Visit note: driverless pallet carrier for chilled stores

The customer builds wrapping lines and sells them complete, with this vehicle running under their own line control. It is a low driverless carrier that drives under a pallet on a stand, lifts it, and takes it to a barcode post and a ring wrapper. They want 120 a year.

What it must do:
- Carry 1200 kg on a 1165 mm square hardwood pallet, with the load's centre up to 80 mm to one side. Pallets may stand 10 mm out of place along the run.
- Enter stands with 1000 mm clear between the legs and the pallet's underside at 850 or 900 mm. Keep 50 mm of air going in empty and coming out laden.
- Move off in any direction without turning the pallet, and turn on the spot inside a 2.0 m circle.
- Run at 0.7 m/s on the level, and make its full lift within 15 s.
- Weigh at most 700 kg empty, for the goods lift.
- Use 24 V on board, with at most 2.7 kW installed.
- Work four hours between charges. It docks itself at the charger, and a flat vehicle must also charge from a plug.

Site: 2 °C, often damp. Count on a friction of 0.3, falls of 2 degrees and dips of 10 mm. Magnetic tape and floor tags are already laid, and orders come by radio.

People walk in the same aisles, so ISO 3691-4 applies, and EN 1570-1 for work under the raised platform. If the vehicle dies in an aisle, staff must be able to lower the load and push it clear without the main battery.

Our maker is a sheet-metal and machine shop. At this number there is no money for moulds or press tools, and the machining centres can't take a welded frame of this size. Welding jigs are fine.

The designer's answer:

**1. Fitting under the stand**

The lower stand leaves 850 mm, less 50 of air. I set the lowered platform at 765; its end blocks stand 25 higher, at 790. The upper stand asks for 900 + 50, so the platform rises 250, to 1015. The body is 1500 x 800. Its corners, 750 and 400 from the middle, sweep a radius of 850. The scanner hoods stand out past two of them and sweep 863.

The worst laden mass is taken as 1.8 t: the load's 1200 kg, the estimated 580 kg empty, and 20 to spare.

**2. Any direction on a damp floor**

One fixed pair of driven wheels can turn the vehicle but can't run it sideways. Four mecanum wheels can, but small rollers would carry 450 kg a corner over damp joints. Two steered wheels need steering motors inside the 2.7 kW.

I choose two bogies, 475 ahead of and behind the middle, each with two driven wheels 300 apart. The difference in wheel speed steers them, so swivelling needs no motor. A swivel of 110 degrees each way gives every heading, since the wheels also reverse.

- Need: 1800 x 0.5 m/s² = 0.90 kN, plus 1800 x 9.81 x sin 2° = 0.62 kN on a slope.
- Motors: 400 W each, through 20:1 gearheads and 15:30 chains, give 46 N m a wheel. 4 x 46 / 0.1 m = 1.84 kN.
- Speed: 3000 / 40 = 75 rpm on 200 mm wheels, or 0.785 m/s.
- Steering: at friction 0.3 a bogie's tyres can turn it with about 103 N m (343 N x 0.3 m), against the slewing ring's seals and the leads.

**3. Grip that doesn't depend on the load**

If the bogies carried everything, the vehicle would stand on two points and still need outriggers. So four twin-wheel casters carry the payload, and a spring in each bogie's column presses the driven wheels down. Each spring stands on a 10 mm step of its seat and is 92 mm compressed at 21 N/mm, or 1.9 kN. With the bogies' own weight that makes 4.57 kN on the tyres, laden or empty, and 1.37 kN of grip at friction 0.3. Without the steps, a laden turn on the spot in 10 mm dips would have an estimated 490 N m of the 500 it needs. The step is narrow enough to enter the guide tube at full travel. The empty vehicle keeps 1.1 kN on its casters (5.7 - 4.57).

The columns slide 15 mm each way on PTFE-lined bushes, and the bogies rock 3 degrees, so the wheels follow dips.

If two casters alone bear the laden vehicle, each takes (1800 - 466) / 2 = 667 kg, so they are rated 800. Their treads are hard and crowned, so that they swivel within the tyres' grip.

**4. Lifting 250 mm from a shallow space**

Upright screws at the corners would need 280 mm of travel plus a 93 mm nut. Only 336 mm lies between the deck and the platform on its lower stop, and the bogies and casters fill the space beneath. Hydraulics could leak oil onto a floor that has little grip already.

A single scissor fits. Its arms are 900 between pivots and open from 11 to 28 degrees. The price is thrust: 13 kN of load and platform / tan 11° = 67 kN.

One screw would put all 67 kN on a bearing rated 59 kN dynamic at every lift. Two 40 x 10 ball screws take 33 kN each with a centred load. They lie 100 from the middle, so with the load 80 off one may take up to 60 (67/2 + 67 x 80/200). Its bearing stands 108 static.

- Motor: 3.18 N m x 25 x 56/24 gives about 95 kN of thrust after losses. Its brake holds 165 kN (4.5 N m through the same ratio).
- Time: the nuts move 88 mm at 8.6 mm/s, about 10 s.
- Arms: 20 mm S355, 84 high at the middle. The centre bore sees about 150 MPa with a centred load, and 220 with the load 100 to one side.
- Pins: 33 kN on a 35 mm pin in a lined bush is about 50 MPa, and 50 kN with the load 100 off about 75, of the 140 allowed with no grease.

**5. Accuracy without boring the frame**

The frame can't go on a machine after welding, so its accurate faces are cut on loose pieces. Only the bogie frames are small enough to be reamed after welding.

- Lugs, gussets and stops stand by tenons in laser-cut slots in the 12 mm lift base.
- Arms are faced and bored singly, then screwed to turned ties that set the width.
- Spherical bearings and shim packs take up errors in the forks, and ground shims square the thrust block.
- The nuts float on bronze pads.

The lift base is welded to two 50 x 100 x 4 tubes, which close the thrust's path between lugs and gussets. Tube and laser-cut plate, in place of solid members, keep the mass down.

**6. Holding the pallet**

End blocks 1180 apart leave 7.5 mm at each end of the pallet. A lead-in of 20 degrees over 24 mm adds 8.7, so a pallet 16 out of place still drops in. Load-sensing pins in the base pivots weigh it. The vehicle refuses more than 1200 kg, or a centre over 100 to one side.

**7. People beside it and under it**

- Two laser scanners stand at opposite corners, with fields chosen by speed, heading, load and platform height.
- Side skirts reach 333 below the pallet's face and meet the well walls' lips up to the top stop, so hands can't reach the scissor from the sides.
- Trip edges under the pallet rails guard the closing gap.
- Two props swing down behind the nut beam and hold the platform at 1000 for service.

**8. Power, and leads that turn**

A 24 V, 150 Ah lithium iron phosphate battery slides out on the left, and the electrics tray on the right. Two brass strips take the automatic charger. A socket beside them wakes a flat battery through its pilot contacts. A release unit with its own small battery frees the wheel brakes, or lets the load sink.

Each bogie's five leads stand as an upright band in a spiral 1.45 m long, so they bend and never twist. One lead climbs the scissor through its pivots.

**Making, at 120 a year**

- Frame, platform and bogies: laser-cut plate and sawn tube, jig-welded. Tabs, slots and jigs replace tooling.
- Covers: 1.5 and 2 mm sheet, cut and bent, with clinch nuts in the thin walls.
- Axles, hubs, guide tubes and pins: turned.
- Thrust block and nut beam: milled from bright bar.
- Gears: hobbed.
- Bought: gearmotors, ball screws, bearings, casters, tyres, chains, sensors, switchgear and battery.

**Assembly**

1. Press in the clinch nuts; weld and coat the frames; set the rivet nuts.
2. Fit ring seats, encoders and slewing rings.
3. Build the bogies aside, raise them in, then fit casters and lower covers.
4. Fit the props, the screw drive with both nuts in step, the arms and the platform.
5. Hang skirts and trip edges; stand the well walls.
6. Slide in electrics and battery; lay the looms; close the covers.
7. Zero the encoders, set the springs and calibrate the load pins.

For service, the lower covers come off outward at each end and give access to chains, tyres and casters.

**Check against the brief**

- 1200 kg, centre 80 off: not shown as a whole. The arms see 220 MPa of S355's 345, and the pins 75 of 140. Nut beam, thrust block, welds and fatigue must be worked out, and the more loaded screw's bearing, good for 0.95 million turns ((59/60)³), set against the buyer's lifts a day; then comes the load test.
- Pallet 10 out of place: 16 caught, which leaves 6 for the vehicle's stopping error; that must be measured.
- Stands: met. 60 mm of air going in, 115 coming out at 900; 848 wide over the release key and a scanner hood.
- Any direction, 2.0 m circle: met, 1.7 m. A laden turn on the spot is estimated to need 500 N m, and the tyres give 650 (1.37 kN x 0.475 m). With both bogies in 10 mm dips the springs lose 0.42 kN (2 x 21 x 10). That leaves 590 N m before the slides' drag and an estimated 540 after it, too near the estimated 500 to call met on a damp, level floor. The casters' drag must be measured; the spring screws can add some 40 N m, but bring tipping nearer.
- 0.7 m/s: met lengthwise, 0.785. Missed sideways when laden or with the platform raised, where the speed is held to 0.3. I ask the buyer whether that will do there.
- Lift in 15 s: met, about 10.
- 700 kg: met on the estimate of 580; to be weighed.
- 24 V: met. 2.7 kW: not shown. 4 x 400 + 1000 W leaves 100 W for electronics; parts with a stated draw take 36, and the drives, brakes, controllers and battery heater must be added up.
- Four hours: to be tested. 3.6 kWh allows 900 W on average.
- Automatic and plug charging: provided; to be tested.
- 2 degree falls: it holds, with 0.62 kN against 1.14 in dips, if each motor's brake gives 0.4 N m. On a damp slope the planned 0.5 m/s² stop is missed: it needs 1.52 kN against 1.37. Grip allows 0.42 there, or 0.29 with both bogies in dips (540 / 0.475 = 1.14 kN). So laden it must keep to 0.5 m/s on slopes, where it brakes in 0.43 m at worst (0.5² / 0.58), against 0.62 from full speed on the level. A laden turn on the spot is missed on a damp slope: one bogie would need 0.84 kN (0.5 / 0.95 + 0.62 / 2), against 0.69 (1.37 / 2). Laden it must turn on level floor only, and the buyer must say whether his turning places are level.
- 10 mm dips: the wheels follow them, with 15 of travel; a laden turn on the spot in them isn't shown on a damp, level floor, as above.
- 2 °C and damp: not shown. The service hatch has open vents, and the electrics' sealing and cold ratings must still be fixed.
- Tape, tags and radio: two tape sensors on each bogie, a tag reader under the bay and an antenna on the front housing; to be tested.
- ISO 3691-4 and EN 1570-1: to be assessed.
- Rescue without the main battery: provided; the pushing force is to be tested. Up a 2 degree fall it is over 0.62 kN laden, too much for one person, so the buyer must say what help is at hand.

Weak spots, all still open:
- The battery bay hides a strip 110 wide beside each lower body from the scanners, so a stop from a side field needs a reset.
- The contact edges lie under the housings and feel only low things. The assessment must say whether bay and housings need safety sensors of their own; the model has none.
- With the load raised and 100 off centre, two casters are estimated to lift at 0.44 m/s² sideways on a slope. That is 0.53 less 0.09 for the 0.42 kN that the spring seats' steps add: 0.42 x 0.274 m = 115 N m, over 1200 kg at least 1.015 m up. A ramp of 0.5 would tip it, so with a raised load the sideways ramp is 0.25, stops included, which takes 0.18 m from 0.3 m/s instead of 0.09. At a power cut the brakes alone may reach 0.42 there, and more on a dry floor, which lifts the casters. Their torque must be limited, or the drives fed until they have ramped down, and the stop then tested for tipping. The estimate also needs the load's height from the buyer.
- The 100 mm casters must take floor steps of a few millimetres rolling, not from rest. The buyer must say if it may stop at one; then they must be larger.

Open points:
- Holding up release, besides the tests, sums and assessment above: the power-cut stop, the electrics' sealing and cold ratings, and the buyer's answers on sideways speed, turning places, floor steps, lifts a day, load height, rescue help, and whether his 1200 kg counts the pallet, as the weighing does. If he says no to either of the first two, faster sideways travel or laden turns on slopes must still be worked out; the model that follows has neither.

design.py (build123d, millimetres) builds the pieces and their assembly, and ends with product, the parts list, where each made piece names the folder of its shop programs. Its other words: bodies: what moves as one, the first standing still; joins: how the copies of a body hold; joints: a tree, each at 0 in the pose drawn; stops: copies that meet at the end of a range; loops: pins that close a linkage; couples: gears, screws, belts and cables; rolls: how it runs on the floor; springs: their two ends; cables: drawn only; order: each copy with the way it comes from, and how far; show: about six seconds of the product at work; along: threaded on before the wire is fixed; carries: the load of its use; yearly: how many are made in a year; spec: the ratings, loads, sizes and flows of such a product; drives: what moves each axis; tools: tool points with their payload; tolerances: datums, sizes and fits that matter, by piece. Part 1 of 6:

FILE: design.py
"""Pallet-lifting tunnel AGV, 1200 kg: two swivelling differential bogies, four casters and a ball-screw scissor lift.

x runs across, y along (the touchscreen end is -y) and z up. Chassis pieces are drawn for the front end or the
right side and used again half a turn round. Bogie pieces stand about the swivel axis, round pieces about z.
"""
from functools import cache
from math import acos, asin, atan2, copysign, cos, degrees, dist, pi, radians, sin, sqrt, tan

from build123d import *


UP, DOWN, RIGHT, LEFT, REAR, FRONT = (0, 0, 1), (0, 0, -1), (1, 0, 0), (-1, 0, 0), (0, 1, 0), (0, -1, 0)
HERE, HALF_TURN = Location(), Rot(0, 0, 180)
CUT = Mode.SUBTRACT


def at(point, way=UP):
    """A place whose z points along way: out of a hole, or toward a screw's head."""
    return Location(Plane(point, x_dir=REAR if way[0] else RIGHT, z_dir=way))


def polar(r, angle):
    return r * cos(radians(angle)), r * sin(radians(angle))


def circle_of(count, pitch_d, z=0, first=0, way=UP):
    return [at((*polar(pitch_d / 2, first + k * 360 / count), z), way) for k in range(count)]


def moved(frame, places):
    return [frame * place for place in places]


def both_ends(places):
    return places + moved(HALF_TURN, places)


# ---- Screws and fits (ISO 261, ISO 273 medium, ISO 4762, ISO 7380)
PITCH = {3: 0.5, 4: 0.7, 5: 0.8, 6: 1, 8: 1.25, 10: 1.5, 12: 1.75}
CLEARANCE = {3: 3.4, 4: 4.5, 5: 5.5, 6: 6.6, 8: 9, 10: 11, 12: 13.5}
CAP_HEAD = {3: (5.5, 2.5), 4: (7, 3), 5: (8.5, 4), 6: (10, 5), 8: (13, 6), 10: (16, 8), 12: (18, 10)}  # head, key
BUTTON_HEAD = {3: (5.7, 2), 4: (7.6, 2.5), 5: (9.5, 3), 6: (10.5, 4), 8: (14, 5), 10: (17.5, 6)}
HEX_HEAD = {5: (8, 3.5), 10: (16, 6.4)}  # ISO 4017: across flats, height
M6_WASHER, M6_SPRING_WASHER = (6.4, 12, 1.6), (6.4, 14, 1.5)  # ISO 7089, DIN 6796
CLINCH = {4: (5.4, 7.9, 2), 5: (6.4, 8.7, 2), 6: (8.75, 11, 4)}  # self-clinching nuts: hole, body, height
RIVET_NUT = {4: (6.1, 9), 6: (9.1, 13)}  # hole, length as set
RUN, PILOT, LEAD_IN, SEAM, BACKLASH, FLOAT = 0.03, 0.05, 0.5, 0.5, 0.2, 0.5
PRESS = 0.002  # of the diameter
TENON_PLAY = (1, 0.3)  # in a slot: across the plate as rolled, and along its cut edges

# ---- Envelope and chassis
END, SIDE, GROUND = 750, 400, 25
COVER_T, LIGHT_T, WALL_T, FRAME_T = 2, 1.5, 2, 3
DECK_Z, DECK_T = 405, 4
DECK_TOP = DECK_Z + DECK_T
DECK_X, DECK_Y = SIDE - COVER_T, END - COVER_T
BEAM_W, BEAM_H, BEAM_R, SIDE_WALL, MAIN_WALL = 50, 100, 5, 2, 4
BEAM_TOP = DECK_TOP + BEAM_H
MAIN_X, SIDE_BEAM_X = 240, DECK_X - BEAM_W / 2
SILL_T, CROSS_T = 4, 4
SIDE_BEAM_Y = DECK_Y - SILL_T
HOUSING_Y, HOUSING_Z, HOUSING_TOP = 685, 445, 705
LOOM_X, LOOM_Y, LOOM_Z, CROSS_SLOT = 165, 222, 452, (110, 44)
CROSS_SLOTS = [at((x, -HOUSING_Y, LOOM_Z), FRONT) for x in (-150, 150)]
RAIL_T, RAIL_TOP = 6, 585
KEYHOLE_Y, KEYHOLE_Z, KEYHOLE_D, KEYHOLE_W, KEYHOLE_TOP = 545, 539, 40, 16, 576
RAIL_SLOT_Y, RAIL_SLOT_Z, RAIL_SLOT = 320, 548, (215, 56)
BODY_X, BODY_Y, BODY_R = 365, 718, 30
BAY_Y, BAY_R = 265, 6
BULKHEAD_Y, LAND_Y = BAY_Y - COVER_T, 195
SMALL_HOLE, LEAD_HOLE, LOOM_HOLE = 13, 20, 40
GROMMETS = {"Lead grommet": (LEAD_HOLE, FRAME_T), "Deck grommet": (LEAD_HOLE, DECK_T), "Loom grommet": (LOOM_HOLE, WALL_T), "Riser grommet": (LOOM_HOLE, DECK_T),
            "Skirt grommet": (SMALL_HOLE, LIGHT_T)}
BULKHEAD_HOLE_X, BULKHEAD_HOLE_Z = 330, 350
LOOM_HOLES = [at((x, -BULKHEAD_Y, BULKHEAD_HOLE_Z), FRONT) for x in (-BULKHEAD_HOLE_X, BULKHEAD_HOLE_X)]
RISERS = [at((x, -LOOM_Y, DECK_TOP)) for x in (-LOOM_X, LOOM_X)]
PLATE_LOOMS = [at((x, -BULKHEAD_Y, LOOM_Z), FRONT) for x in (-LOOM_X, LOOM_X)]
BODY_FLANGE, TONGUE, TONGUE_Z, TIP_ROOM = (392, 290, 670), (8, 30), 60, 7
FLOOR_TOP = 86
HATCH_Y, HATCH_Z = 215, (84, 326)
KICK_X, KICK_TOP = 171, 137
SILL_BAR_X, SILL_BAR_Z, SILL_SCREW_Z = 325, (30, 75), 52
OVAL_X, OVAL = -210, (43, 25)
EDGE_X, EDGE_OUT, EDGE_Z = -85, 22, (372, 394)
BRACKET_Y, BRACKET_W, BRACKET_FOOT, BRACKET_TOP, BRACKET_T = 315, 130, 300, 670, 4
WELL_X, WELL_TOP, WELL_LIP = 352, 697, 72

FASCIA_SCREWS = [at((x, -END, 424), FRONT) for x in (-380, -92, 0, 92, 380)]
FASCIA_SLOT, FASCIA_SLOT_PLACE = (22, 7), at((-144, -END, 438), FRONT)
HOUSING_SCREWS = [at((s * SIDE, -725, z), (s, 0, 0)) for s in (1, -1) for z in (532, 570)]
BACK_SCREWS = [at((x, -HOUSING_Y - LIGHT_T, 492), FRONT) for x in (-310, -100, 100, 310)]
BAY_SCREWS = [at((381, s * BAY_Y, z), (0, s, 0)) for s in (1, -1) for z in (96, 231)]
BAND_SCREWS = [at((SIDE, y, 460), RIGHT) for y in (-660, 660)]
HATCH_SCREWS = [at((SIDE, y, z), RIGHT) for y in (-205, 205) for z in (105, 310)]
SILL_SCREWS = [at((x, -BODY_Y, SILL_SCREW_Z), FRONT) for x in (-311, 311)]
BODY_SCREWS = [at((x, y, DECK_Z - COVER_T), DOWN) for x in (-381, 381) for y in (-490, -640)]
KICK_SCREWS = [at((x, -BODY_Y - LIGHT_T, SILL_SCREW_Z), FRONT) for x in (-155, 0, 155)]
KICK_TOP_SCREWS = [at((x, -BODY_Y - LIGHT_T, 93), FRONT) for x in (-90, 90)]
EDGE_SCREWS = [at((x, -BODY_Y + COVER_T, sum(EDGE_Z) / 2), REAR) for x in (-60, 80, 195)]
EDGE_LEAD = at((322, -BODY_Y + COVER_T, sum(EDGE_Z) / 2), REAR)
DOCK_PLACE = at((OVAL_X, -BODY_Y + COVER_T + SILL_T, SILL_SCREW_Z), REAR)
DOCK_LEAD_X, DOCK_LEAD_Y = -140, -660
DOCK_LEAD = at((DOCK_LEAD_X, DOCK_LEAD_Y, DECK_TOP))
DOCK_FLANGE_T = 5
DOCK_SCREWS = [at((x, 0, DOCK_FLANGE_T)) for x in (-33, 33)]
BRACKET_SCREWS = [at((376, y, BEAM_TOP + BRACKET_T)) for y in (-120, 120)]
WELL_SCREWS = [at((WELL_X - LIGHT_T, y, 560), LEFT) for y in (-130, 130)]
BRACKET_PLACES = [Pos(0, -BRACKET_Y, 0), Pos(0, BRACKET_Y, 0)]
PANEL_CLIPS = [Pos(x, 0, 0) for x in (0, -70)]

# ---- Scanners: y points from the scanner into the corner
SCANNER_PLACE = Pos(COVER_T - BODY_X, COVER_T - BODY_Y, 0) * Rot(0, 0, -45)
NOTCH, NOTCH_Z, SEAT_Y, SEAT_X = 86, (92, 290), 62, 58.5
HOOD_R, HOOD_Z, HOOD_LEG, HOOD_WINDOW, HOOD_WINDOW_Z = 60, (155, 265), 55, 64, (163, 220)
SCANNER_R, OPTIC_Z, HOOD_TOP_T = 50, 103, 5
HOOD_SCREWS = [at((x, SEAT_Y - HOOD_TOP_T, 279), FRONT) for x in (-32, 32)]
SCANNER_SCREWS = [at((x, 25, HOOD_Z[1])) for x in (-30, 30)]
SCANNER_LEAD = at((-36, SEAT_Y, 235), FRONT)

# ---- Panels (22.3 holes: IEC 60947-5-1)
PANEL_X, PANEL_Z, PANEL_LAP = 250, (497, 655), (18, 5)
PANEL_Y, BARREL_D, PANEL_HOLE, BARREL_L = -END - COVER_T, 22, 22.3, 40
SCREEN_PLACE, SCREEN_BEZEL, SCREEN_GLASS, SCREEN_BODY = at((-70, PANEL_Y, 573), FRONT), (157, 100), (100, 56), (132, 80)
SCREEN_SCREWS = [at((x, y, -COVER_T), DOWN) for x in (-72, 72) for y in (-30, 30)]
LAMP_X, LAMP_Z, LAMP_EAR_T = {"front": 40, "rear": 24}, 573, 3
LAMP_SCREWS = [at((0, y, LAMP_EAR_T)) for y in (-33, 33)]
BUTTON_X, BUTTON_Z = (91, 141), (611, 570, 529)
HANDLE_PLACES, HANDLE_SPAN = [at((x, PANEL_Y, 565), FRONT) for x in (-195, 195)], 112
HANDLE_SCREWS = [at((0, s * HANDLE_SPAN / 2, -COVER_T), DOWN) for s in (1, -1)]
PANEL_SCREWS = [at((x, PANEL_Y, z), FRONT) for x in (-242, 242) for z in (505, 647)]
STOP_PLACES = [at((x, -717, HOUSING_TOP)) for x in (-328, 328)]
ANTENNA_PLACE = at((-195, -717, HOUSING_TOP))
PORT_PLACE, PORT_NOSE, PORT_PITCH = at((-310, -END, 576), FRONT), 14, 20
PORT_SCREWS = [at((x, y, 0)) for x in (-20, 20) for y in (-10, 10)]
EYE_PLACES, EYE_NOSE = [at((s * SIDE, -720, 635), (s, 0, 0)) for s in (1, -1)], (20, 44)
EYE_SCREWS = [at((0, y, 0)) for y in (-30, 30)]

# ---- Left hatch and pendant
CHARGE_PLACE = at((-DECK_X, 97, 266), RIGHT)
STRIP, STRIP_T, STRIP_PITCH, INSULATOR, INSULATOR_T, CHARGE_WINDOW = (156, 18), 6, 33, (190, 92), 10, (166, 62)
STRIP_SCREWS = [at((x, s * STRIP_PITCH / 2, INSULATOR_T)) for s in (1, -1) for x in (-60, 60)]
STRIP_POST, STRIP_POST_FLANGE, LUG_TAB_T, LUG_BARREL = 12, (16, 2), 1.5, (9, 28)
INSULATOR_SCREWS = [at((x, y, -COVER_T), DOWN) for x in (-87, 87) for y in (-38, 38)]
CHARGE_SOCKET = at((-SIDE, -101, 245), LEFT)
PENDANT_PLACE, PENDANT = at((-BODY_X, -325, 300), LEFT) * HALF_TURN, (84, 180, 36)
POCKET_H, POCKET_TAB = 96, 13
PENDANT_SCREWS = [at((-30, y, COVER_T)) for y in (25, 70)]
MAGNET, MAGNET_PLACE = (15, 5), Pos(-28, -15, COVER_T)

# ---- Casters
CASTER_X, CASTER_Y, CASTER_H, CASTER_D, CASTER_W, CASTER_BLADE, TRAIL = 274, 596, 140, 100, 35, 10, 30
CASTER_PLATE, CASTER_PLATE_T, PAD_T, PAD_ARM = (115, 100), 8, 10, 45
LEG, LEG_WALL, LEG_R, LEG_GUSSET, LEG_GUSSET_T = 60, 4, 6, (52, 200), 4
CASTER_SCREWS = [at((x, y, CASTER_H - CASTER_PLATE_T), DOWN) for x in (-46, 46) for y in (-33.5, 33.5)]

# ---- Bogies
BOGIE_Y, SWIVEL, SPRING_TRAVEL, ROCK = 475, 110, 15, 3
BOGIE_PLACE = Pos(0, -BOGIE_Y, 0) * HALF_TURN
WHEEL_D, WHEEL_W, TRACK = 200, 50, 300
RIM_D, RIM_PRESS, RIM_SHOULDER, TYRE_BAND_D = 140, 0.2, (148, 3), 150  # press-on tyre 200 x 50 - 140
AXLE_Z = WHEEL_D / 2
CHEEK_X, CHEEK_T, WEB_Y, WEB_T, BOGIE_Z, BOGIE_TOP_T = 84, 8, 53, 10, (60, 200), 6
AXLE_D, AXLE_FLANGE, AXLE_FLANGE_T, AXLE_COLLAR = 25, 72, 8, 32
WHEEL_BEARING, WHEEL_BEARING_Z = (25, 33.6, 52, 15), (1, 40)  # 6205: bore, inner ring, outside, width
HUB_X, HUB_PILOT, HUB_PILOT_L, HUB_BOSS, HUB_BORE, HUB_DISH = 115, 72, 5, 100, 46, 120
HUB_RIM_Z = (TRACK - WHEEL_W) / 2 - HUB_X
HUB_PLACE, AXLE_PLACE = at((HUB_X, 0, AXLE_Z), RIGHT), at((CHEEK_X + CHEEK_T, 0, AXLE_Z), RIGHT)
CHAIN_PITCH, CHAIN_ROLLER, CHAIN_PLATE, CHAIN_LINKS, SPROCKET_W = 12.7, 8.5, 11.8, 46, 7  # ISO 606 08B-1
MOTOR_TEETH, WHEEL_TEETH, CHAIN_CENTRES, CHAIN_ANGLE = 15, 30, 146.1, 40
MOTOR_Y, MOTOR_RISE = polar(CHAIN_CENTRES, CHAIN_ANGLE)
MOTOR_PLACE = at((CHEEK_X, MOTOR_Y, AXLE_Z + MOTOR_RISE), RIGHT)
WHEEL_MOTOR = dict(size=60, gear_l=72, motor_l=158, pilot=40, bolts=52, screw=5, shaft=14, shoulder=17, collar=5, out=35, key=5, key_l=25)
CHAIN_SETTING, MOTOR_RING = (-1, 3), (36, 66, 4)  # the motor's travel along the chain; bore, outside and thickness of its clamp ring
GUARD_X, GUARD_R, EAR, GUARD_LAP = 123.5, 73, 41, 10
GUARD_PLACE = at((GUARD_X, 0, AXLE_Z), RIGHT)
CHEEK_MID = CHEEK_X + CHEEK_T / 2
CHAIN_GUARD_SCREWS = [at((CHEEK_MID, MOTOR_Y + 15, AXLE_Z + MOTOR_RISE + EAR + LIGHT_T)), at((CHEEK_MID, MOTOR_Y + EAR + LIGHT_T, AXLE_Z + MOTOR_RISE + 13), REAR)]
SPROCKET_GUARD_SCREWS = [at((CHEEK_MID, -GUARD_R - LIGHT_T, z), FRONT) for z in (50, 125)]
AXLE_SCREWS = circle_of(4, 58, AXLE_FLANGE_T, 45)
SPROCKET_SCREWS = circle_of(6, 86, -SPROCKET_W, 0, DOWN)
TRUNNION_Z, TRUNNION_D, TRUNNION_HOLE, TRUNNION_SEAT, TRUNNION_FLANGE = 125, 20, 20.03, 25, 32
SLEEVE_D, SLEEVE_BORE, SLEEVE_Z = 100, 84, (100, 350)
LINER_D, LINER_L, LINER_Z = 85, 40, (180, 310)
SEAT_D, SEAT_L, SEAT_SPIGOT, SEAT_STEP = 86, 45, (36, 20), (56, 10)  # the step lifts the spring, and enters the guide tube at full travel
GUIDE_D, GUIDE_BORE, GUIDE_Z = 80, 60, (165, 377)
KEY_Z, KEY, KEY_Y, KEY_H = 268, (16, 26), 38, 14
KEY_SEAT, KEY_SLOT = (KEY[0] + 0.1, KEY[1] + 0.1), (KEY[0] + 0.2, KEY[1] + 2 * SPRING_TRAVEL)
SPRING_CAP_T, SPRING_CAP_SPIGOT, PRELOAD_SETTING, PRELOAD_SCREW_L, PRELOAD_NUT = 6, 12, 8, 40, (12, 18, 6)
SPRING_FOOT, SPRING_TOP = SLEEVE_Z[0] + SEAT_L + SEAT_STEP[1], GUIDE_Z[1] - PRELOAD_SETTING - SPRING_CAP_T
SPRING = dict(wire=8, outer=56, active_coils=18, free_length=300, fitted_length=SPRING_TOP - SPRING_FOOT)
RING_BORE, RING_SPLIT, RING_D, RING_T, RING_COUNTERBORE = 80, 118, 165, 22, (9.5, 5.4)  # RU124G: plain holes, counterbored from opposite faces
RING_SEAT, RING_SEAT_T, RING_RECESS = 190, 15, (RING_D + 0.1, 3)
RING_SEAT_TOP, RING_TOP = DECK_TOP + RING_SEAT_T, DECK_TOP + RING_RECESS[1]
RING_SEAT_SCREWS = [at((x, y, DECK_Z), DOWN) for x in (-80, 80) for y in (-80, 80)]
DECK_RIB, DECK_RIB_Y = (8, 30), 102
RING_Z = RING_TOP - RING_T
SWIVEL_MODULE, SWIVEL_TEETH, ENCODER_TEETH, SWIVEL_FACE, SWIVEL_BOSS, SWIVEL_Z, RING_PILOT_L = 2, 90, 30, 12, 112, GUIDE_Z[1] - 3, 4
ENCODER_PLACE = Rot(0, 0, -112) * Pos(0, SWIVEL_MODULE * (SWIVEL_TEETH + ENCODER_TEETH) / 2, RING_SEAT_TOP)
ENCODER_D, ENCODER_L, ENCODER_PILOT, ENCODER_SHAFT, ENCODER_FLAT = 58, 50, 36, 10, 4
PINION_HUB, PINION_L, PINION_SCREW_Z = 26, 38, 26
FLAG_R, FLAG_RING_R, FLAG_W, FLAG_T, FLAG_ROOM = 62, 55, 18, 25, 65
GUIDE_SCREWS = circle_of(8, (GUIDE_D + GUIDE_BORE) / 2, RING_Z + RING_PILOT_L)
INNER_SCREWS = circle_of(10, 97, RING_TOP + FLAG_T)
OUTER_SCREWS = circle_of(10, 148, RING_Z + RING_COUNTERBORE[1], 36, DOWN)
ENCODER_SCREWS = circle_of(3, 48, -RING_SEAT_T, 90, DOWN)
SWITCH, SWITCH_GAP = (28, 17, 17), 2.5  # it looks along its -x, and is sure to switch at 4
SWITCH_SCREWS = [at((20, y, SWITCH[2])) for y in (-5, 5)]
SWIVEL_SWITCHES = [Rot(0, 0, a) * Pos(FLAG_R + SWITCH_GAP, 0, RING_SEAT_TOP) for a in (18, 162)]
TAPE_Y, TAPE, TAPE_Z, TAPE_PLUG = 175, (150, 30, 30), 30, (13, 10)
TAPE_SCREWS = [at((x, TAPE_Y, TAPE_Z + TAPE[2] + FRAME_T)) for x in (-35, 35)]
TAPE_ARM_SCREWS = [at((x, WEB_Y + WEB_T + FRAME_T, 88), REAR) for x in (-35, 35)]
# The bogie's leads stand on its tray as a spiral band, which winds and unwinds by the swivel's angle between the posts and a fixed fence
LOOP_POST, LOOP_POST_WALL, LOOP_TRAY, LOOP_TRAY_T, FENCE_R, FENCE_Z, FENCE_TAIL, FENCE_GAP = (12, 50), 3, (106, 394), 2, 200, 314, 60, 35
LOOP_TRAY_TOP = SWIVEL_Z - LOOP_POST[1]
LOOP_BAND, LOOP_BUNDLE, CLIP_BACK, CLIP_WALL, CLIP_W, CLIP_FOOT = (13, 41), 29, 12, 2, 15, 3.5
LOOP_R, LOOP_WRAP, LOOP_STEPS, LOOP_DIVE, LOOP_UNDER = (FENCE_R - CLIP_BACK - LOOP_BAND[0] / 2, 86), 620, 16, 75, 285
LOOP_Z = LOOP_TRAY_TOP + CLIP_FOOT + LOOP_BAND[1] / 2
LOOP_GLAND = at((LOOP_R[0], -BULKHEAD_Y, LOOP_Z), FRONT)
TRAY_CLIP = Rot(0, 0, -LOOP_WRAP) * Pos(LOOP_R[1], 0, LOOP_Z) * HALF_TURN
FENCE_CLIP = Pos(LOOP_R[0], FENCE_TAIL - 20, LOOP_Z) * Rot(180, 0, 0)
TRAY_CLIP_SCREW = at(((LOOP_BAND[0] + CLIP_BACK) / 2, 0, LOOP_TRAY_TOP - LOOP_TRAY_T - LOOP_Z), DOWN)
FENCE_CLIP_SCREW = at((FENCE_R + LIGHT_T - LOOP_R[0], 0, 0), RIGHT)
LOOP_SLOT, LOOP_SLOT_ANGLE = (90, 26), -LOOP_WRAP - 42
LOOP_SLOT_PLACE = Rot(0, 0, LOOP_SLOT_ANGLE) * Pos(82, 0, LOOP_TRAY_TOP) * Rot(0, 0, 90)
LOOP_SCREWS = circle_of(4, 128, LOOP_TRAY_TOP - LOOP_TRAY_T, LOOP_SLOT_ANGLE + 62, DOWN)

# ---- Platform: z = 0 is the face under the pallet
PLATFORM_Z, LOWERED, STROKE, OVERTRAVEL = 905, 765, 250, 15
BOTTOM, TOP = LOWERED - OVERTRAVEL, LOWERED + STROKE + OVERTRAVEL  # on the stops
PLATFORM_X, PLATFORM_Y, PLATFORM_T = 272, 620, 5
PALLET_RAIL, PALLET_RAIL_Y, RAIL_WALL, PALLET_RAIL_R = (100, 25), 590, 3, 4
END_BLOCK, BLOCK_LEAD_IN, BLOCK_LEAD_ANGLE = (100, 70, 50), 24, 20
RIB, RIB_WALL, RIB_R, RIB_Y = (40, 20), 3, 4, (-600, -495, 300, 600)
SKIRT_Y, SKIRT_DEPTH, SKIRT_WINDOW = 600, 238, (170, 148)
SIDE_SKIRT_DEPTH, PANE_T, PANE_LAP = TOP - WELL_TOP, 2, 25
WINDOW_PLACE = at((PLATFORM_X, 0, SKIRT_WINDOW[1] / 2 - SKIRT_DEPTH), RIGHT)
PANE_SCREWS = [at((x, y, PANE_T)) for x in (-100, 100) for y in (-43, 43)]
BLOCK_POCKET, BLOCK_POCKET_Y = (80, 40, 40), -40
CHANNEL_X, CHANNEL_Y, CHANNEL_T, CHANNEL_PLAY = (174, 220), (330, 490), 5, 3
RIB_VENTS = [at((x, -PLATFORM_Y, -PLATFORM_T - RIB[1] / 2), FRONT) for x in (-253, -95, 0, 95, 253)]
STAY_T, STAY_SPOTS = 4, [(405, -77), (405, -102), (405, -127), (503, -113)]
SIDE_SKIRT_SCREWS = [at((288, y, -PALLET_RAIL[1] - LIGHT_T), DOWN) for y in (-540, -180, 180, 540)]
END_SKIRT_SCREWS = [at((x, -611, -PALLET_RAIL[1] - LIGHT_T), DOWN) for x in (-170, 0, 170)]
FLAG_X, FLAG_STRIP_W, FLAG_STRIP_T, FLAG_SETTING = 213, 36, 4, 2.5
FLAG_SCREWS = [at((FLAG_X, SKIRT_Y - LIGHT_T, z), FRONT) for z in (-45, -225)]
# The flag's lower end leaves the upper switch at 926, and reaches the lower one at 758.5: 6.5 under the lowered height and 8.5 over the stop
HEIGHT_SWITCH, BOTTOM_SWITCH = (Pos(FLAG_X, SKIRT_Y + FLAG_STRIP_T + SWITCH_GAP, z) * Rot(0, 0, 90) for z in (680, BEAM_TOP + FRAME_T))
HEIGHT_POST_SCREWS = [at((x, 630, BEAM_TOP + FRAME_T)) for x in (235, 252)]
TRIP_X, TRIP_Y, TRIP_H, TRIP_FLANGE_T = (312, 327, WELL_X), 560, 20, 2
TRIP_SCREWS = [at((sum(TRIP_X[:2]) / 2, y, -PALLET_RAIL[1] - TRIP_FLANGE_T), DOWN) for y in (-450, 0, 450)]
TRIP_LEAD = at((PLATFORM_X, -530, -38), RIGHT)
PALLET_SWITCH, PLUNGER_D = (60, 30, 21), 12
PALLET_SWITCHES = both_ends([at((0, -548, -PLATFORM_T), DOWN)])
PALLET_SWITCH_SCREWS = [at((x, 0, PALLET_SWITCH[2])) for x in (-22, 22)]
PALLET = 1165  # AS 4068 pallet

# ---- Scissor and screw drive
BASE_T, BASE_X, BASE_Y, BASE_TIE_Y, BASE_GUIDE_X, BASE_HORN_X, BASE_WAIST = 12, 263, (-475, 590), 556, 204, 167.5, (230, -345, 55)
BASE_TOP = BEAM_TOP + BASE_T
ROLLER_D, ROLLER_W, ROLLER_BORE = 62, 29, 30  # NUTR30 track roller
ARM_L, ARM_T, ARM_H, ARM_FLAT, ARM_END_R, INNER_X = 900, 20, 84, 200, 29, 200
PIN_D, BUSH_D, BUSH_FLANGE, BUSH_FLANGE_T, PIN_PLAY = 35, 39, 47, 2, 0.05
CENTRE_D, CENTRE_BUSH_D, CENTRE_FLANGE, CENTRE_FLANGE_T = 50, 55, 65, 2.5
ARM_FACED, ARM_SPOTS = 19, (66, 50)  # its thickness, and the spot faces' sizes, at the centre and at the roller's eye
OUTER_X = INNER_X + ARM_FACED + 2 * CENTRE_FLANGE_T + FLOAT
TIE, TIE_SEAT, TIE_COUNTERBORE, INNER_TIES, OUTER_TIES = 45, 1, (20, 13), (-300, -150), (-300, 240)
PIVOT_D, PIVOT_BEARING, PIVOT_BALL, PIVOT_SHOULDER, SHIM_PACK = 25, (42, 16), 35.5, 37, (25.1, 35, 3)  # GE25, ISO 12240-1; DIN 988
PIVOT_SEAT, TIE_STATIONS = round(PIVOT_BEARING[0] - 0.02, 2), sorted({*INNER_TIES, *OUTER_TIES})  # M7; one arm serves both pairs
LUG_T, LUG_W, LUG_HOLE, LUG_TENON, TENON = 15, 80, PIVOT_D + 0.25, 50, 40
KEEPER_T, KEEPER_REACH, KEEPER_ANGLE, LOAD_PIN_HEAD = 4, 25, 35, 32
KEEPER_SCREWS = [at((0, y, KEEPER_T)) for y in (-6, 6)] + [at((KEEPER_REACH, 0, KEEPER_T))]  # two in the pin, one in the lug
PIVOT_Y, LOW_Z = -430, BASE_TOP + ROLLER_D / 2
HANG = PLATFORM_T + CHANNEL_T + ROLLER_D / 2
HIGH_Z = PLATFORM_Z - HANG


def nut_y(platform_z):
    return PIVOT_Y + sqrt(ARM_L**2 - (platform_z - HANG - LOW_Z) ** 2)


def arm_angle(platform_z):
    return degrees(asin((platform_z - HANG - LOW_Z) / ARM_L))


NUT_Y, NUT_LOW, NUT_HIGH = nut_y(PLATFORM_Z), nut_y(BOTTOM), nut_y(TOP)
CENTRE = (0, (PIVOT_Y + NUT_Y) / 2, (LOW_Z + HIGH_Z) / 2)
CLEVIS = 2 * (LUG_T + SHIM_PACK[2]) + ARM_T
BASE_LUGS, PLATFORM_LUGS = ([Pos(s * (x + ARM_T / 2 + k * (CLEVIS - LUG_T) / 2), PIVOT_Y, 0) for s in (1, -1) for k in (-1, 1)] for x in (OUTER_X, INNER_X))
ROLLER_SHOULDER = ARM_FACED + BUSH_FLANGE_T + FLOAT
CAP_D, CAP_L, CAP_RECESS, CAP_FLANGE = 52, 20, 11, (64, 4)
LIFT_MODULE, PINION_TEETH, GEAR_TEETH, GEAR_W, GEAR_Y, GEAR_WEB_HOLE = 2.5, 24, 56, 30, 136, 24
SCREW_X = LIFT_MODULE * (PINION_TEETH + GEAR_TEETH) / 2
SCREW_D, SCREW_LEAD, SCREW_END, GEAR_BORE, GEAR_KEY = 40, 10, 512, 25, 8
NUT_D, NUT_L, NUT_FLANGE, NUT_FLATS, NUT_FLANGE_T = 63, 93, 93, 70, 14  # DIN 69051-5, 40 x 10
NUT_HOLES = [at((*polar(39, a), 0)) for a in (-45, -15, 15, 45, 135, 165, 195, 225)]
NUT_ROOM, NUT_PAD_T, NUT_SHOULDER = 65, 1.5, (8, 16)  # ISO 7379 screws let each nut float by 0.5
NUT_BEAM, STUB_L, STUB_SCREW_Z, STUB_SCREW_L = (2 * (INNER_X - FLOAT), 100, 65), 50, -38, 50
BEAM_PLACE = at((0, NUT_Y, LOW_Z), REAR)
STUB_SCREWS = [at((s * (NUT_BEAM[0] / 2 + STUB_SCREW_Z), -NUT_BEAM[1] / 2, 0), FRONT) for s in (1, -1)]
SLIDER, SLIDER_STEM = (16, BASE_GUIDE_X - NUT_BEAM[0] / 2 - 0.2), (9, 10)
SLIDERS = [at((s * NUT_BEAM[0] / 2, 39, z), (s, 0, 0)) for s in (1, -1) for z in (-18, 18)]
THRUST_Y, THRUST, THRUST_KEEL, THRUST_BEARING, THRUST_HOLE = 190, (390, 110, 55), 138, (30, 51, 72, 38), 60  # ZKLN3072
THRUST_PLACE = at((0, THRUST_Y, LOW_Z), FRONT)
THRUST_SCREWS = [at((x, THRUST[1] / 2, -THRUST[2] / 2), REAR) for x in (-165, 165)]
RETAINER_D, RETAINER_T, LOCK_NUT = 108, 12, (52, 22)
RETAINER_SCREWS = circle_of(6, 90, RETAINER_T)
BRIDGE_T, BRIDGE_W, BRIDGE_OUT = 5, 90, 67
BRIDGE_SCREWS = [at((x, s * (THRUST[1] / 2 + BRIDGE_T), -THRUST[2] / 2), (0, s, 0)) for s in (1, -1) for x in (-25, 25)]
BRIDGE_DOWELS, DOWEL_HOLES = [at((0, THRUST[1] / 2 + BRIDGE_T, z), REAR) for z in (-15, -40)], (5.98, 6.01)  # in block and bridge
DOWEL_SLOT = (6 + PILOT, 8)  # in the bridge, along the line of the dowels
LIFT_MOTOR = dict(size=80, gear_l=100, motor_l=210, pilot=60, bolts=70, screw=6, shaft=20, shoulder=25, collar=4, out=40, key=6, key_l=28)
LIFT_MOTOR_PLACE = at((0, 0, BRIDGE_OUT), DOWN)
LIFT_HUB_D, LIFT_HUB_L = 32, GEAR_Y - THRUST_Y + BRIDGE_OUT - LIFT_MOTOR["collar"]
GEAR_GUARD_X, GEAR_GUARD_Y, GEAR_GUARD_TOP, GEAR_GUARD_DEPTHS = 175, 125, 629, (140, 100, 44)  # front, sides, rear
GEAR_GUARD_SCREWS = [at((x, 45, -THRUST[2] - LIGHT_T), DOWN) for x in (-140, 140)]
GUSSET_X, GUSSET_H, KNEE_H, KNEE_Y = 180, (70, 45), 80, (125, 200, 315, 500, 550)
THRUST_SHIM, THRUST_SHIM_T = (155, -28, 50), 2  # its inner edge, and its lower and upper edge from the screws' axes
SHIM_FACES = [THRUST_PLACE * Pos(0, 0, -THRUST[2] / 2) * turn for turn in (HERE, Rot(0, 180, 0))]
SHIM_SCREWS = [at((s * 166, 42, THRUST[2] / 2 + THRUST_SHIM_T)) for s in (1, -1)]
GUSSET_Y = THRUST_Y + THRUST[2] + THRUST_SHIM_T
GUSSET_L = NUT_HIGH - NUT_BEAM[2] / 2 - GUSSET_Y
GUSSETS = [Pos(s * (GUSSET_X + LUG_T / 2), y, BASE_TOP) * turn for y, turn in ((GUSSET_Y, HERE), (THRUST_Y - THRUST_SHIM_T - 0.1, HALF_TURN)) for s in (1, -1)]
STOP_Y, BEAM_STOP = NUT_LOW + NUT_BEAM[2] / 2, (90, 50)
PROP_X, PROP_Y, PROP_L, PROP_H, PROP_GAP, PROP_SWING = 175, KEYHOLE_Y, 140, 30, 1.5, 100
BEAM_STOPS = [Pos(s * PROP_X + k * (LUG_T + PROP_GAP), STOP_Y, BASE_TOP) for s in (1, -1) for k in (1, -1)]
PROP_SHAFT, PROP_FLAT, PROP_HOLE, PROP_SLOT, LEVER_L, LEVER_T, LEVER_ANGLE = 16, 1.5, 16.5, 20, 115, 8, 20
PROP_SHAFT_X = (-PROP_X - 1.5 * LUG_T - PROP_GAP - FLOAT, WELL_X + 22)
PROP_SHOULDERS = (PROP_X + LUG_T / 2 + FLOAT, PROP_SHAFT_X[1] - LEVER_T + 0.3)  # where the flats from its left and right end stop
# The lift works between its overtravels, on its encoder. The top limit switch sees the nut beam 2.5 to 4.5 before its stop, and the top of the stroke is 8 before it
LIMIT_GAP = 1.5
TOP_SWITCH = Pos(-162, NUT_HIGH - NUT_BEAM[2] / 2 - LIMIT_GAP, BASE_TOP) * Rot(0, 0, -90)
WASHER_T, PIN_WASHER, SHAFT_WASHER = 4, 40, 32

# ---- Battery and electrics
TRAY_T, TRAY_R, TRAY_Y, TRAY_LIP = 6, 9, 192, 30
TRAY_TOP = FLOOR_TOP + TRAY_T
BATTERY_PLACE, BATTERY, STRAP_W, STRAP_T = Pos(-202, 0, TRAY_TOP), (320, 300, 220), 50, 2.5
BATTERY_PAD_T, PAD_SQUEEZE, BATTERY_LEAD_Y = 4, 0.8, 238
STRAP_Y = 172
STRAP_SCREWS = [at((x, s * (STRAP_Y - 9), STRAP_T)) for x in (-14, 14) for s in (-1, 1)]
BATTERY_SLIDE = 280
BATTERY_TRAY_SCREWS = [Pos(-BATTERY_SLIDE / 2, y, 0) for y in (-182, 182)]
TRAY_X, CLEAT_Y, CLEAT_T = (10, 388), 172, 6
TRAY_SCREWS = [Pos(362, y, TRAY_TOP) for y in (-180, 180)]
FOOT_T, FOOT_L = 4.5, 12
# Bought units on two feet: length, width, height, and where their terminals stand on top
DRIVE = (126, 46, 100, {"motor": (-50, 0), "encoder": (-28, 0), "bus in": (-10, -10), "bus out": (-10, 10), "safe in": (8, -10), "safe out": (8, 10), "plus": (28, 0), "minus": (50, 0),
                        "rescue": (-39, -13)})
BUS_BAR = (146, 26, 30, {k: (-63 + 18 * k, 0) for k in range(8)})
FUSE = (100, 36, 40, {"in": (-34, 0), "out": (34, 0)})
ISOLATOR, ISOLATOR_HANDLE = (56, 56, 100, {"in": (-16, 0), "out": (16, 0)}), at((0, -28, 78), FRONT)
CONTACTOR = (56, 50, 70, {"in": (16, 12), "out": (-16, 12), "coil": (-12, -14), "mirror": (12, -14)})
PRECHARGE = (70, 30, 30, {"in": (24, 0), "out": (-24, 0), "control": (0, 0)})
CHOPPER = (146, 30, 40, {"plus": (-40, 0), "minus": (-60, 0)})
CONVERTER = (110, 50, 36, {"plus": (-42, -12), "minus": (-42, 12), "remote": (0, -12), "out": (40, 12), "safety": (40, -12), "rescue": (20, -12)})
SAFETY_PORTS = ["wheels", "lift", "bus in", "bus out", "coil", "mirror", "precharge", "supply", "top", "bottom", "board"] + [
    f"{end} {port}" for end in ("front", "rear") for port in ("stop", "reset", "scanner", "fields", "edge")] + ["height", "platform", "right load", "left load"]
SAFETY = (146, 40, 100, {port: (-65 + 13 * (k % 11), 13 * (k // 11) - 13) for k, port in enumerate(SAFETY_PORTS)})
READER = (80, 80, 30, {})
JUNCTION = (100, 44, 20, {k: (-36 + 18 * (k // 2), 20 * (k % 2) - 10) for k in range(10)})
PLATFORM_BOX = (96, 30, 20, {k: (18 * k - 36, 0) for k in range(5)})
RESCUE = (130, 50, 90, {**{k: (13 * k - 30, 12) for k in range(5)}, "supply": (38, -12), "key": (48, 12)})
RESCUE_PLACE, RESCUE_KEY = Pos(290, -228, FLOOR_TOP), at((SIDE, -170, 215), RIGHT)
PLATFORM_BOX_PLACE = at((100, PIVOT_Y - 20, -PLATFORM_T), DOWN)
DRIVE_PLACES = [Pos(90, y, TRAY_TOP) for y in (-144, -72, 0, 72, 144)]
PLUS_PLACE, MINUS_PLACE = (Pos(182, y, TRAY_TOP) * Rot(0, 0, 90) for y in (-95, 95))
FUSE_PLACE, CONTACTOR_PLACE, PRECHARGE_PLACE, CHOPPER_PLACE, CONVERTER_PLACE, SAFETY_PLACE = (
    Pos(x, y, TRAY_TOP) for x, y in ((258, -170), (248, -121), (252, -76), (285, -41), (270, 4), (285, 54)))
ISOLATOR_PLACE, ISOLATOR_DIAL = Pos(345, -105, TRAY_TOP) * Rot(0, 0, 90), 50
READER_PLACE, READER_LEAD = at((0, 0, FLOOR_TOP - FRAME_T), DOWN) * Rot(0, 0, 90), (70, 228)
JUNCTION_PLACE = Pos(0, -630, DECK_TOP)
BOARD, BOARD_T, SOCKET_H, STANDOFF_L, STANDOFF_D = (140, 100), 1.6, 7.7, 12, 4.2
BOARD_PLACE = Pos(280, 130, FLOOR_TOP + STANDOFF_L)
BOARD_HOLES = [(x, y) for x in (-65, 0, 65) for y in (-45, 45)]
PLUGS = {"supply": (-62, 15), "drives": (-62, -15), "front": (-32, -42), "rear": (-32, 42), "safety": (32, -42), "screen": (32, 42), "reader": (62, 18)}


def feet(unit):
    return [at((s * (unit[0] + FOOT_L) / 2, 0, FOOT_T)) for s in (1, -1)]


TRAY_UNITS = [("Lift drive" if k == 2 else "Wheel drive", DRIVE, place) for k, place in enumerate(DRIVE_PLACES)] + [
    ("Fuse bar", BUS_BAR, PLUS_PLACE), ("Bus bar", BUS_BAR, MINUS_PLACE), ("Main fuse", FUSE, FUSE_PLACE), ("Isolator", ISOLATOR, ISOLATOR_PLACE),
    ("Contactor", CONTACTOR, CONTACTOR_PLACE), ("Precharge module", PRECHARGE, PRECHARGE_PLACE), ("Brake chopper", CHOPPER, CHOPPER_PLACE),
    ("Converter", CONVERTER, CONVERTER_PLACE), ("Safety controller", SAFETY, SAFETY_PLACE)]


# ======== Sketches and features that many pieces share

def outline(points, radii=None):
    """A flat face through points; radii rounds all its corners, or those listed by number."""
    face = Face(Wire.make_polygon([Vector(*p) for p in points]))
    if face.normal_at().Z < 0:
        face = Face(Wire.make_polygon([Vector(*p) for p in points[::-1]]))
    for k, r in radii.items() if isinstance(radii, dict) else enumerate([radii] * len(points) if radii else []):
        face = face.fillet_2d(r, [face.vertices().sort_by_distance(Vector(*points[k]))[0]])
    return face


def folded(points, t, r):
    """The section of a bent sheet, t thick on the left of the line through points, with inner radius r."""
    line = [Vector(*p) for p in points]
    ways = [(b - a).normalized() for a, b in zip(line, line[1:])]
    lefts = [Vector(-w.Y, w.X) for w in ways]
    pairs = zip([lefts[0], *lefts], [*lefts, lefts[-1]])
    other = [p + (a + b) * (t / (1 + a.dot(b))) for p, (a, b) in zip(line, pairs)]
    radii = {}
    for k in range(1, len(line) - 1):
        turns_left = ways[k - 1].cross(ways[k]).Z > 0
        radii[k], radii[2 * len(line) - 1 - k] = (r + t, r) if turns_left else (r, r + t)
    return outline([(p.X, p.Y) for p in line + other[::-1]], radii)


def half_section(*points):
    """A turned piece's section from (diameter, z) or (diameter, z, chamfer) corners, to revolve about z."""
    corners = [Vector(p[0] / 2, 0, p[1]) for p in points]
    broken = []
    for k, (corner, p) in enumerate(zip(corners, points)):
        beside = (corners[k - 1], corners[(k + 1) % len(corners)])
        broken += [corner + (q - corner).normalized() * p[2] for q in beside] if len(p) > 2 else [corner]
    return Face(Wire.make_polygon(broken))


def rectangle(x0, x1, y0, y1, r=None):
    return outline([(x0, y0), (x1, y0), (x1, y1), (x0, y1)], r)


def gear_outline(module, teeth, backlash):
    """Involute spur teeth, 20 degrees, the first on +x."""
    pitch_r, pressure = module * teeth / 2, radians(20)
    base, root, tip = pitch_r * cos(pressure), pitch_r - 1.25 * module, pitch_r + module

    def half_angle(r):
        a = acos(min(base / r, 1))
        return degrees((pi * module / 2 - backlash) / (2 * pitch_r) + tan(pressure) - pressure - tan(a) + a)

    low = max(base, root)
    radii, edges = (low, (low + tip) / 2, tip), []
    for k in range(teeth):
        mid, step = k * 360 / teeth, 360 / teeth
        rising, falling = ([polar(r, mid + s * half_angle(r)) for r in radii] for s in (-1, 1))
        feet_ = [polar(root, a) for a in (mid - half_angle(low), mid + half_angle(low), mid + step - half_angle(low))]
        edges += [Edge.make_three_point_arc(*rising), Edge.make_line(rising[-1], falling[-1]), Edge.make_three_point_arc(*falling[::-1]), Edge.make_line(*feet_[1:])]
        if low > root:
            edges += [Edge.make_line(feet_[0], rising[0]), Edge.make_line(falling[0], feet_[1])]
    return Face(Wire(edges))


def flanged_plate(corners, depths, t):
    """A plate under z = 0 with flanges bent down. corners run anticlockwise; depths maps an edge's number to its flange, whose inside stands on that edge."""
    points = [Vector(*p) for p in corners]
    ways = [(b - a).normalized() for a, b in zip(points, points[1:] + points[:1])]
    inward = [Vector(-w.Y, w.X) for w in ways]
    inset = [2 * t if k in depths else SEAM for k in range(len(points))]
    flat = [p + (ways[k] * inset[k - 1] - ways[k - 1] * inset[k]) / ways[k].dot(inward[k - 1]) for k, p in enumerate(points)]
    with BuildPart() as plate:
        extrude(outline([(p.X, p.Y) for p in flat]), t, dir=DOWN)
        for k, depth in depths.items():
            start, length = flat[k] + ways[k] * t, (flat[(k + 1) % len(flat)] - flat[k]).length - 2 * t
            section = folded([(3 * t, -depth), (3 * t, 0), (0, 0)], t, t)
            extrude(Plane(start, x_dir=-inward[k], z_dir=-ways[k]) * section, length, dir=ways[k])
    return plate.part


def block(x0, x1, y0, y1, z0, z1, mode=Mode.ADD):
    with Locations(((x0 + x1) / 2, (y0 + y1) / 2, (z0 + z1) / 2)):
        Box(abs(x1 - x0), abs(y1 - y0), abs(z1 - z0), mode=mode)


def disc(d, z0, z1, mode=Mode.ADD):
    with Locations((0, 0, (z0 + z1) / 2)):
        Cylinder(d / 2, abs(z1 - z0), mode=mode)


def drill(d, depth, places):
    """Holes that run in from each place."""
    with Locations(*places):
        Cylinder(d / 2, depth, align=(Align.CENTER, Align.CENTER, Align.MAX), mode=CUT)


def blind(d, depth, places, under=0):
    """Blind tapped holes, from under below each place, drilled three pitches deeper than the thread."""
    core, floor = d - PITCH[d], -under - depth - 3 * PITCH[d]
    section = half_section((0, 0), (d, 0), (d, -under - depth), (core, -under - depth), (core, floor), (0, floor - 0.3 * core))
    with Locations(*places):
        add(Solid.revolve(section, 360, Axis.Z), mode=CUT)


def window(size, r, depth, places):
    """Openings with round corners that run in from each place."""
    face = rectangle(-size[0] / 2, size[0] / 2, -size[1] / 2, size[1] / 2, r)
    with Locations(*places):
        add(Solid.extrude(face, (0, 0, -depth)), mode=CUT)

def obround(size):
    """A slot's outline, size[0] along x and size[1] along y."""
    r, ends = min(size) / 2, Vector(size[0] - min(size), size[1] - min(size)) / 2
    out = ends.normalized() * r
    side = Vector(-out.Y, out.X)
    return Face(Wire([Edge.make_line(-ends - side, ends - side), Edge.make_three_point_arc(ends - side, ends + out, ends + side),
                      Edge.make_line(ends + side, side - ends), Edge.make_three_point_arc(side - ends, -ends - out, -ends - side)]))


def slot(size, depth, places):
    with Locations(*places):
        add(Solid.extrude(obround(size), (0, 0, -depth)), mode=CUT)


def mortise(tenon, t, places):
    """Slots through a plate under the places, for the tenons of plates that stand along y."""
    window((LUG_T + TENON_PLAY[0], tenon + TENON_PLAY[1]), None, t, places)


def box_tube(w, h, wall, r, length):
    """A length of rectangular tube, centred on z."""
    with BuildPart() as tube:
        with BuildSketch():
            RectangleRounded(w, h, r)
            RectangleRounded(w - 2 * wall, h - 2 * wall, r - wall, mode=CUT)
        extrude(amount=length / 2, both=True)
    return tube.part


def plain_ring(bore, outside, width, lead_in=0):
    with BuildPart() as ring:
        edge = (lead_in,) if lead_in else ()
        revolve(half_section((bore, 0, *edge), (outside, 0, *edge), (outside, width, *edge), (bore, width, *edge)), Axis.Z)
    return ring.part


# ======== Chassis: one MIG weldment

def lift_lead_holes():
    """In the deck, under the lift motor's two plugs."""
    return [Pos(*tuple((THRUST_PLACE * LIFT_MOTOR_PLACE * Pos(*socket)).position)[:2], DECK_TOP) for socket in motor_plugs(LIFT_MOTOR)]


def make_deck():
    """It roofs the bay: only leads pass there, in sealing grommets."""
    encoder = SWIVEL_MODULE * (ENCODER_TEETH + 2) + 4
    with BuildPart() as deck:
        with BuildSketch(Plane.XY.offset(DECK_Z)):
            RectangleRounded(2 * DECK_X, 2 * DECK_Y, DECK_T)
        extrude(amount=DECK_T)
        for bogie in both_ends([BOGIE_PLACE]):
            drill(RING_D + 7, DECK_T, [bogie * Pos(0, 0, DECK_TOP)])
            slot((encoder, 2 * encoder), DECK_T, [bogie * ENCODER_PLACE * Pos(0, -encoder / 2, -RING_SEAT_T)])
            drill(CLEARANCE[8], DECK_T, moved(bogie, RING_SEAT_SCREWS))
        drill(4, FOOT_T + DECK_T, both_ends(moved(JUNCTION_PLACE, feet(JUNCTION))))
        drill(5, COVER_T + DECK_T, both_ends(BODY_SCREWS))
        drill(LOOM_HOLE, DECK_T, both_ends(RISERS) + lift_lead_holes()[:1])
        drill(LEAD_HOLE, DECK_T, both_ends([DOCK_LEAD]) + lift_lead_holes()[1:])
    return deck.part


def make_side_beam():
    with BuildPart() as beam:
        with Locations(at((SIDE_BEAM_X, 0, DECK_TOP + BEAM_H / 2), FRONT)):
            add(box_tube(BEAM_W, BEAM_H, SIDE_WALL, BEAM_R, 2 * SIDE_BEAM_Y))
        drill(RIVET_NUT[6][0], 10, [bracket * screw for bracket in BRACKET_PLACES for screw in BRACKET_SCREWS])
        drill(RIVET_NUT[4][0], 10, BAND_SCREWS)
        drill(TIP_ROOM, 12, both_ends(BODY_SCREWS))
    return beam.part


def make_main_beam():
    with BuildPart() as beam:
        with Locations(at((MAIN_X, 0, DECK_TOP + BEAM_H / 2), FRONT)):
            add(box_tube(BEAM_W, BEAM_H, MAIN_WALL, BEAM_R, 2 * (HOUSING_Y - CROSS_T)))
        drill(RIVET_NUT[4][0], 10, HEIGHT_POST_SCREWS)
    return beam.part


def make_deck_rib():
    """A pair carries a bogie's push and its tipping moment to the main beams"""
    with BuildPart() as rib:
        block(BEAM_W / 2 - MAIN_X, MAIN_X - BEAM_W / 2, DECK_RIB_Y, DECK_RIB_Y + DECK_RIB[0], DECK_TOP, DECK_TOP + DECK_RIB[1])
    return rib.part


def make_loom_plate():
    """It braces the main beams and carries the looms"""
    with BuildPart() as plate:
        block(BEAM_W / 2 - MAIN_X, MAIN_X - BEAM_W / 2, -BULKHEAD_Y, WALL_T - BULKHEAD_Y, DECK_TOP, BEAM_TOP - 12)
        drill(LOOM_HOLE, WALL_T, PLATE_LOOMS)
    return plate.part


def make_cross_plate():
    with BuildPart() as plate:
        block(BEAM_W - DECK_X, DECK_X - BEAM_W, -HOUSING_Y, CROSS_T - HOUSING_Y, DECK_TOP, BEAM_TOP)
        slot(CROSS_SLOT, CROSS_T, CROSS_SLOTS)
        drill(4, 10, BACK_SCREWS)
    return plate.part


def make_end_sill():
    with BuildPart() as sill:
        block(SILL_T - DECK_X, DECK_X - SILL_T, -DECK_Y, -SIDE_BEAM_Y, DECK_TOP, HOUSING_Z + 10)
        drill(4, 10, FASCIA_SCREWS)
    return sill.part


def make_side_rail():
    with BuildPart() as rail:
        with BuildSketch(Plane.YZ.offset(DECK_X)):
            add(rectangle(-SIDE_BEAM_Y, SIDE_BEAM_Y, BEAM_TOP, RAIL_TOP, {2: 5, 3: 5}))
            with Locations((-RAIL_SLOT_Y, RAIL_SLOT_Z), (RAIL_SLOT_Y, RAIL_SLOT_Z)):
                SlotOverall(*RAIL_SLOT, mode=CUT)
            for y in (-KEYHOLE_Y, KEYHOLE_Y):  # for hoisting pins
                with Locations((y, KEYHOLE_Z)):
                    Circle(KEYHOLE_D / 2, mode=CUT)
                with Locations((y, (KEYHOLE_Z + KEYHOLE_TOP) / 2)):
                    SlotOverall(KEYHOLE_TOP - KEYHOLE_Z, KEYHOLE_W, rotation=90, mode=CUT)
        extrude(amount=-RAIL_T)
        drill(5, 15, both_ends(HOUSING_SCREWS))
    return rail.part


def make_bulkhead():
    with BuildPart() as wall:
        plan = folded([(-DECK_X, -LAND_Y), (-DECK_X, -BULKHEAD_Y), (DECK_X, -BULKHEAD_Y), (DECK_X, -LAND_Y)], WALL_T, BAY_R - WALL_T)
        extrude(Pos(0, 0, GROUND) * plan, DECK_Z - GROUND)
        drill(LOOM_HOLE, WALL_T, LOOM_HOLES)
        drill(LOOM_HOLE + 0.3, WALL_T, [LOOP_GLAND])
        window((COVER_T + 1, TONGUE[1] + 1), None, WALL_T, [at((s * (BODY_X - COVER_T / 2), -BULKHEAD_Y, TONGUE_Z), FRONT) for s in (1, -1)])
        drill(CLINCH[4][0], 10, both_ends(BAY_SCREWS + HATCH_SCREWS))
    return wall.part


def make_bay_floor():
    with BuildPart() as floor:
        with BuildSketch(Plane.XY.offset(FLOOR_TOP)):
            RectangleRounded(2 * (DECK_X - WALL_T), 2 * (BULKHEAD_Y - WALL_T), 5)
            with Locations(READER_LEAD):
                Circle(LEAD_HOLE / 2, mode=CUT)
        extrude(amount=-FRAME_T)
        drill(CLINCH[6][0], 10, TRAY_SCREWS + moved(BATTERY_PLACE, BATTERY_TRAY_SCREWS))
        drill(CLINCH[4][0], 10, moved(READER_PLACE, feet(READER)) + moved(RESCUE_PLACE, feet(RESCUE)))
    return floor.part


def make_tray_cleat():
    """Both trays slide under it, so that they need screws only at the hatches"""
    left, right = BATTERY_PLACE.position.X + BATTERY[0] / 2 + TRAY_T + 2 * SEAM, TRAY_X[0] - SEAM
    high, low = TRAY_TOP + TRAY_LIP + 0.3, TRAY_TOP + 0.3
    corners = [(left, FLOOR_TOP), (right, FLOOR_TOP), (right, low), (right + 8, low), (right + 13, low + 3), (right + 13, low + 10),
               (left + 12, high + 12), (left - 13, high + 12), (left - 13, high + 3), (left - 8, high), (left, high)]
    with BuildPart() as cleat:
        extrude(Plane.XZ * outline(corners, {5: 3, 6: 5, 7: 3}), CLEAT_T / 2, both=True)
    return cleat.part


def lower_body(pendant):
    """A cover that comes off forward, for the chains, tyres and casters. Its tongues stand in the bulkhead."""
    top, inside = DECK_Z - 2 * COVER_T, BODY_X - COVER_T
    with BuildPart() as body:
        plan = folded([(-BODY_X, -BULKHEAD_Y), (-BODY_X, -BODY_Y), (BODY_X, -BODY_Y), (BODY_X, -BULKHEAD_Y)], COVER_T, BODY_R - COVER_T)
        extrude(Pos(0, 0, GROUND) * plan, top - GROUND)
        flange = Plane.XZ.offset(BODY_FLANGE[1]) * folded([(BODY_FLANGE[0], DECK_Z), (inside, DECK_Z), (inside, top - 10)], COVER_T, COVER_T)
        for section in (flange, flange.mirror(Plane.YZ)):
            extrude(section, BODY_FLANGE[2] - BODY_FLANGE[1], dir=FRONT)
        for s in (1, -1):
            block(s * inside, s * BODY_X, -BULKHEAD_Y, TONGUE[0] - BULKHEAD_Y, TONGUE_Z - TONGUE[1] / 2, TONGUE_Z + TONGUE[1] / 2)
        block(-SIDE, NOTCH - BODY_X, -END, NOTCH - BODY_Y, *NOTCH_Z, mode=CUT)
        slot(OVAL, COVER_T, [at((OVAL_X, -BODY_Y, SILL_SCREW_Z), FRONT)])
        drill(CLEARANCE[4], 10, SILL_SCREWS + KICK_SCREWS + EDGE_SCREWS)
        drill(CLEARANCE[5], COVER_T, BODY_SCREWS)
        drill(CLINCH[4][0], 10, KICK_TOP_SCREWS)
        drill(10, COVER_T, [EDGE_LEAD])
        if pendant:
            drill(CLINCH[4][0], 10, moved(PENDANT_PLACE, PENDANT_SCREWS))
    return body.part


def make_front_body():
    return lower_body(True)


def make_rear_body():
    return lower_body(False)


def make_scanner_seat():
    low, high, back = NOTCH_Z[0] - FRAME_T, NOTCH_Z[1] + FRAME_T, SEAT_Y + FRAME_T
    with BuildPart() as seat:
        extrude(Plane.YZ * folded([(0, low), (back, low), (back, high), (0, high)], FRAME_T, FRAME_T), SEAT_X, both=True)
        corner = outline([(0, 0), (SEAT_X, SEAT_X), (SEAT_X, back), (-SEAT_X, back), (-SEAT_X, SEAT_X)], {0: BODY_R - COVER_T})
        extrude(corner, high, mode=Mode.INTERSECT)
        drill(CLINCH[5][0], 10, HOOD_SCREWS)
        drill(LEAD_HOLE, FRAME_T, [SCANNER_LEAD])
    return seat.part


def make_caster_leg():
    return box_tube(LEG, LEG, LEG_WALL, LEG_R, DECK_Z - CASTER_H - PAD_T)


def make_leg_gusset():
    """x = 0 lies on the leg and z = 0 under the deck."""
    out, down = LEG_GUSSET
    with BuildPart() as gusset:
        extrude(Plane.XZ * outline([(0, 0), (0, -down), (8, -down), (out, -8), (out, 0)]), LEG_GUSSET_T / 2, both=True)
    return gusset.part


def make_caster_pad():
    """Its arm carries the sill bar; turned over, it serves the other corner."""
    x, y, sill = CASTER_PLATE[0] / 2, CASTER_PLATE[1] / 2, CASTER_Y - BODY_Y + COVER_T + SILL_T
    with BuildPart() as pad:
        extrude(outline([(-x, y), (-x, sill), (PAD_ARM - x, sill), (PAD_ARM - x, -y), (x, -y), (x, y)], {0: 8, 3: 8, 4: 8, 5: 8}), PAD_T / 2, both=True)
        drill(10, 2 * PAD_T, moved(Pos(0, 0, -CASTER_H), CASTER_SCREWS))
    return pad.part
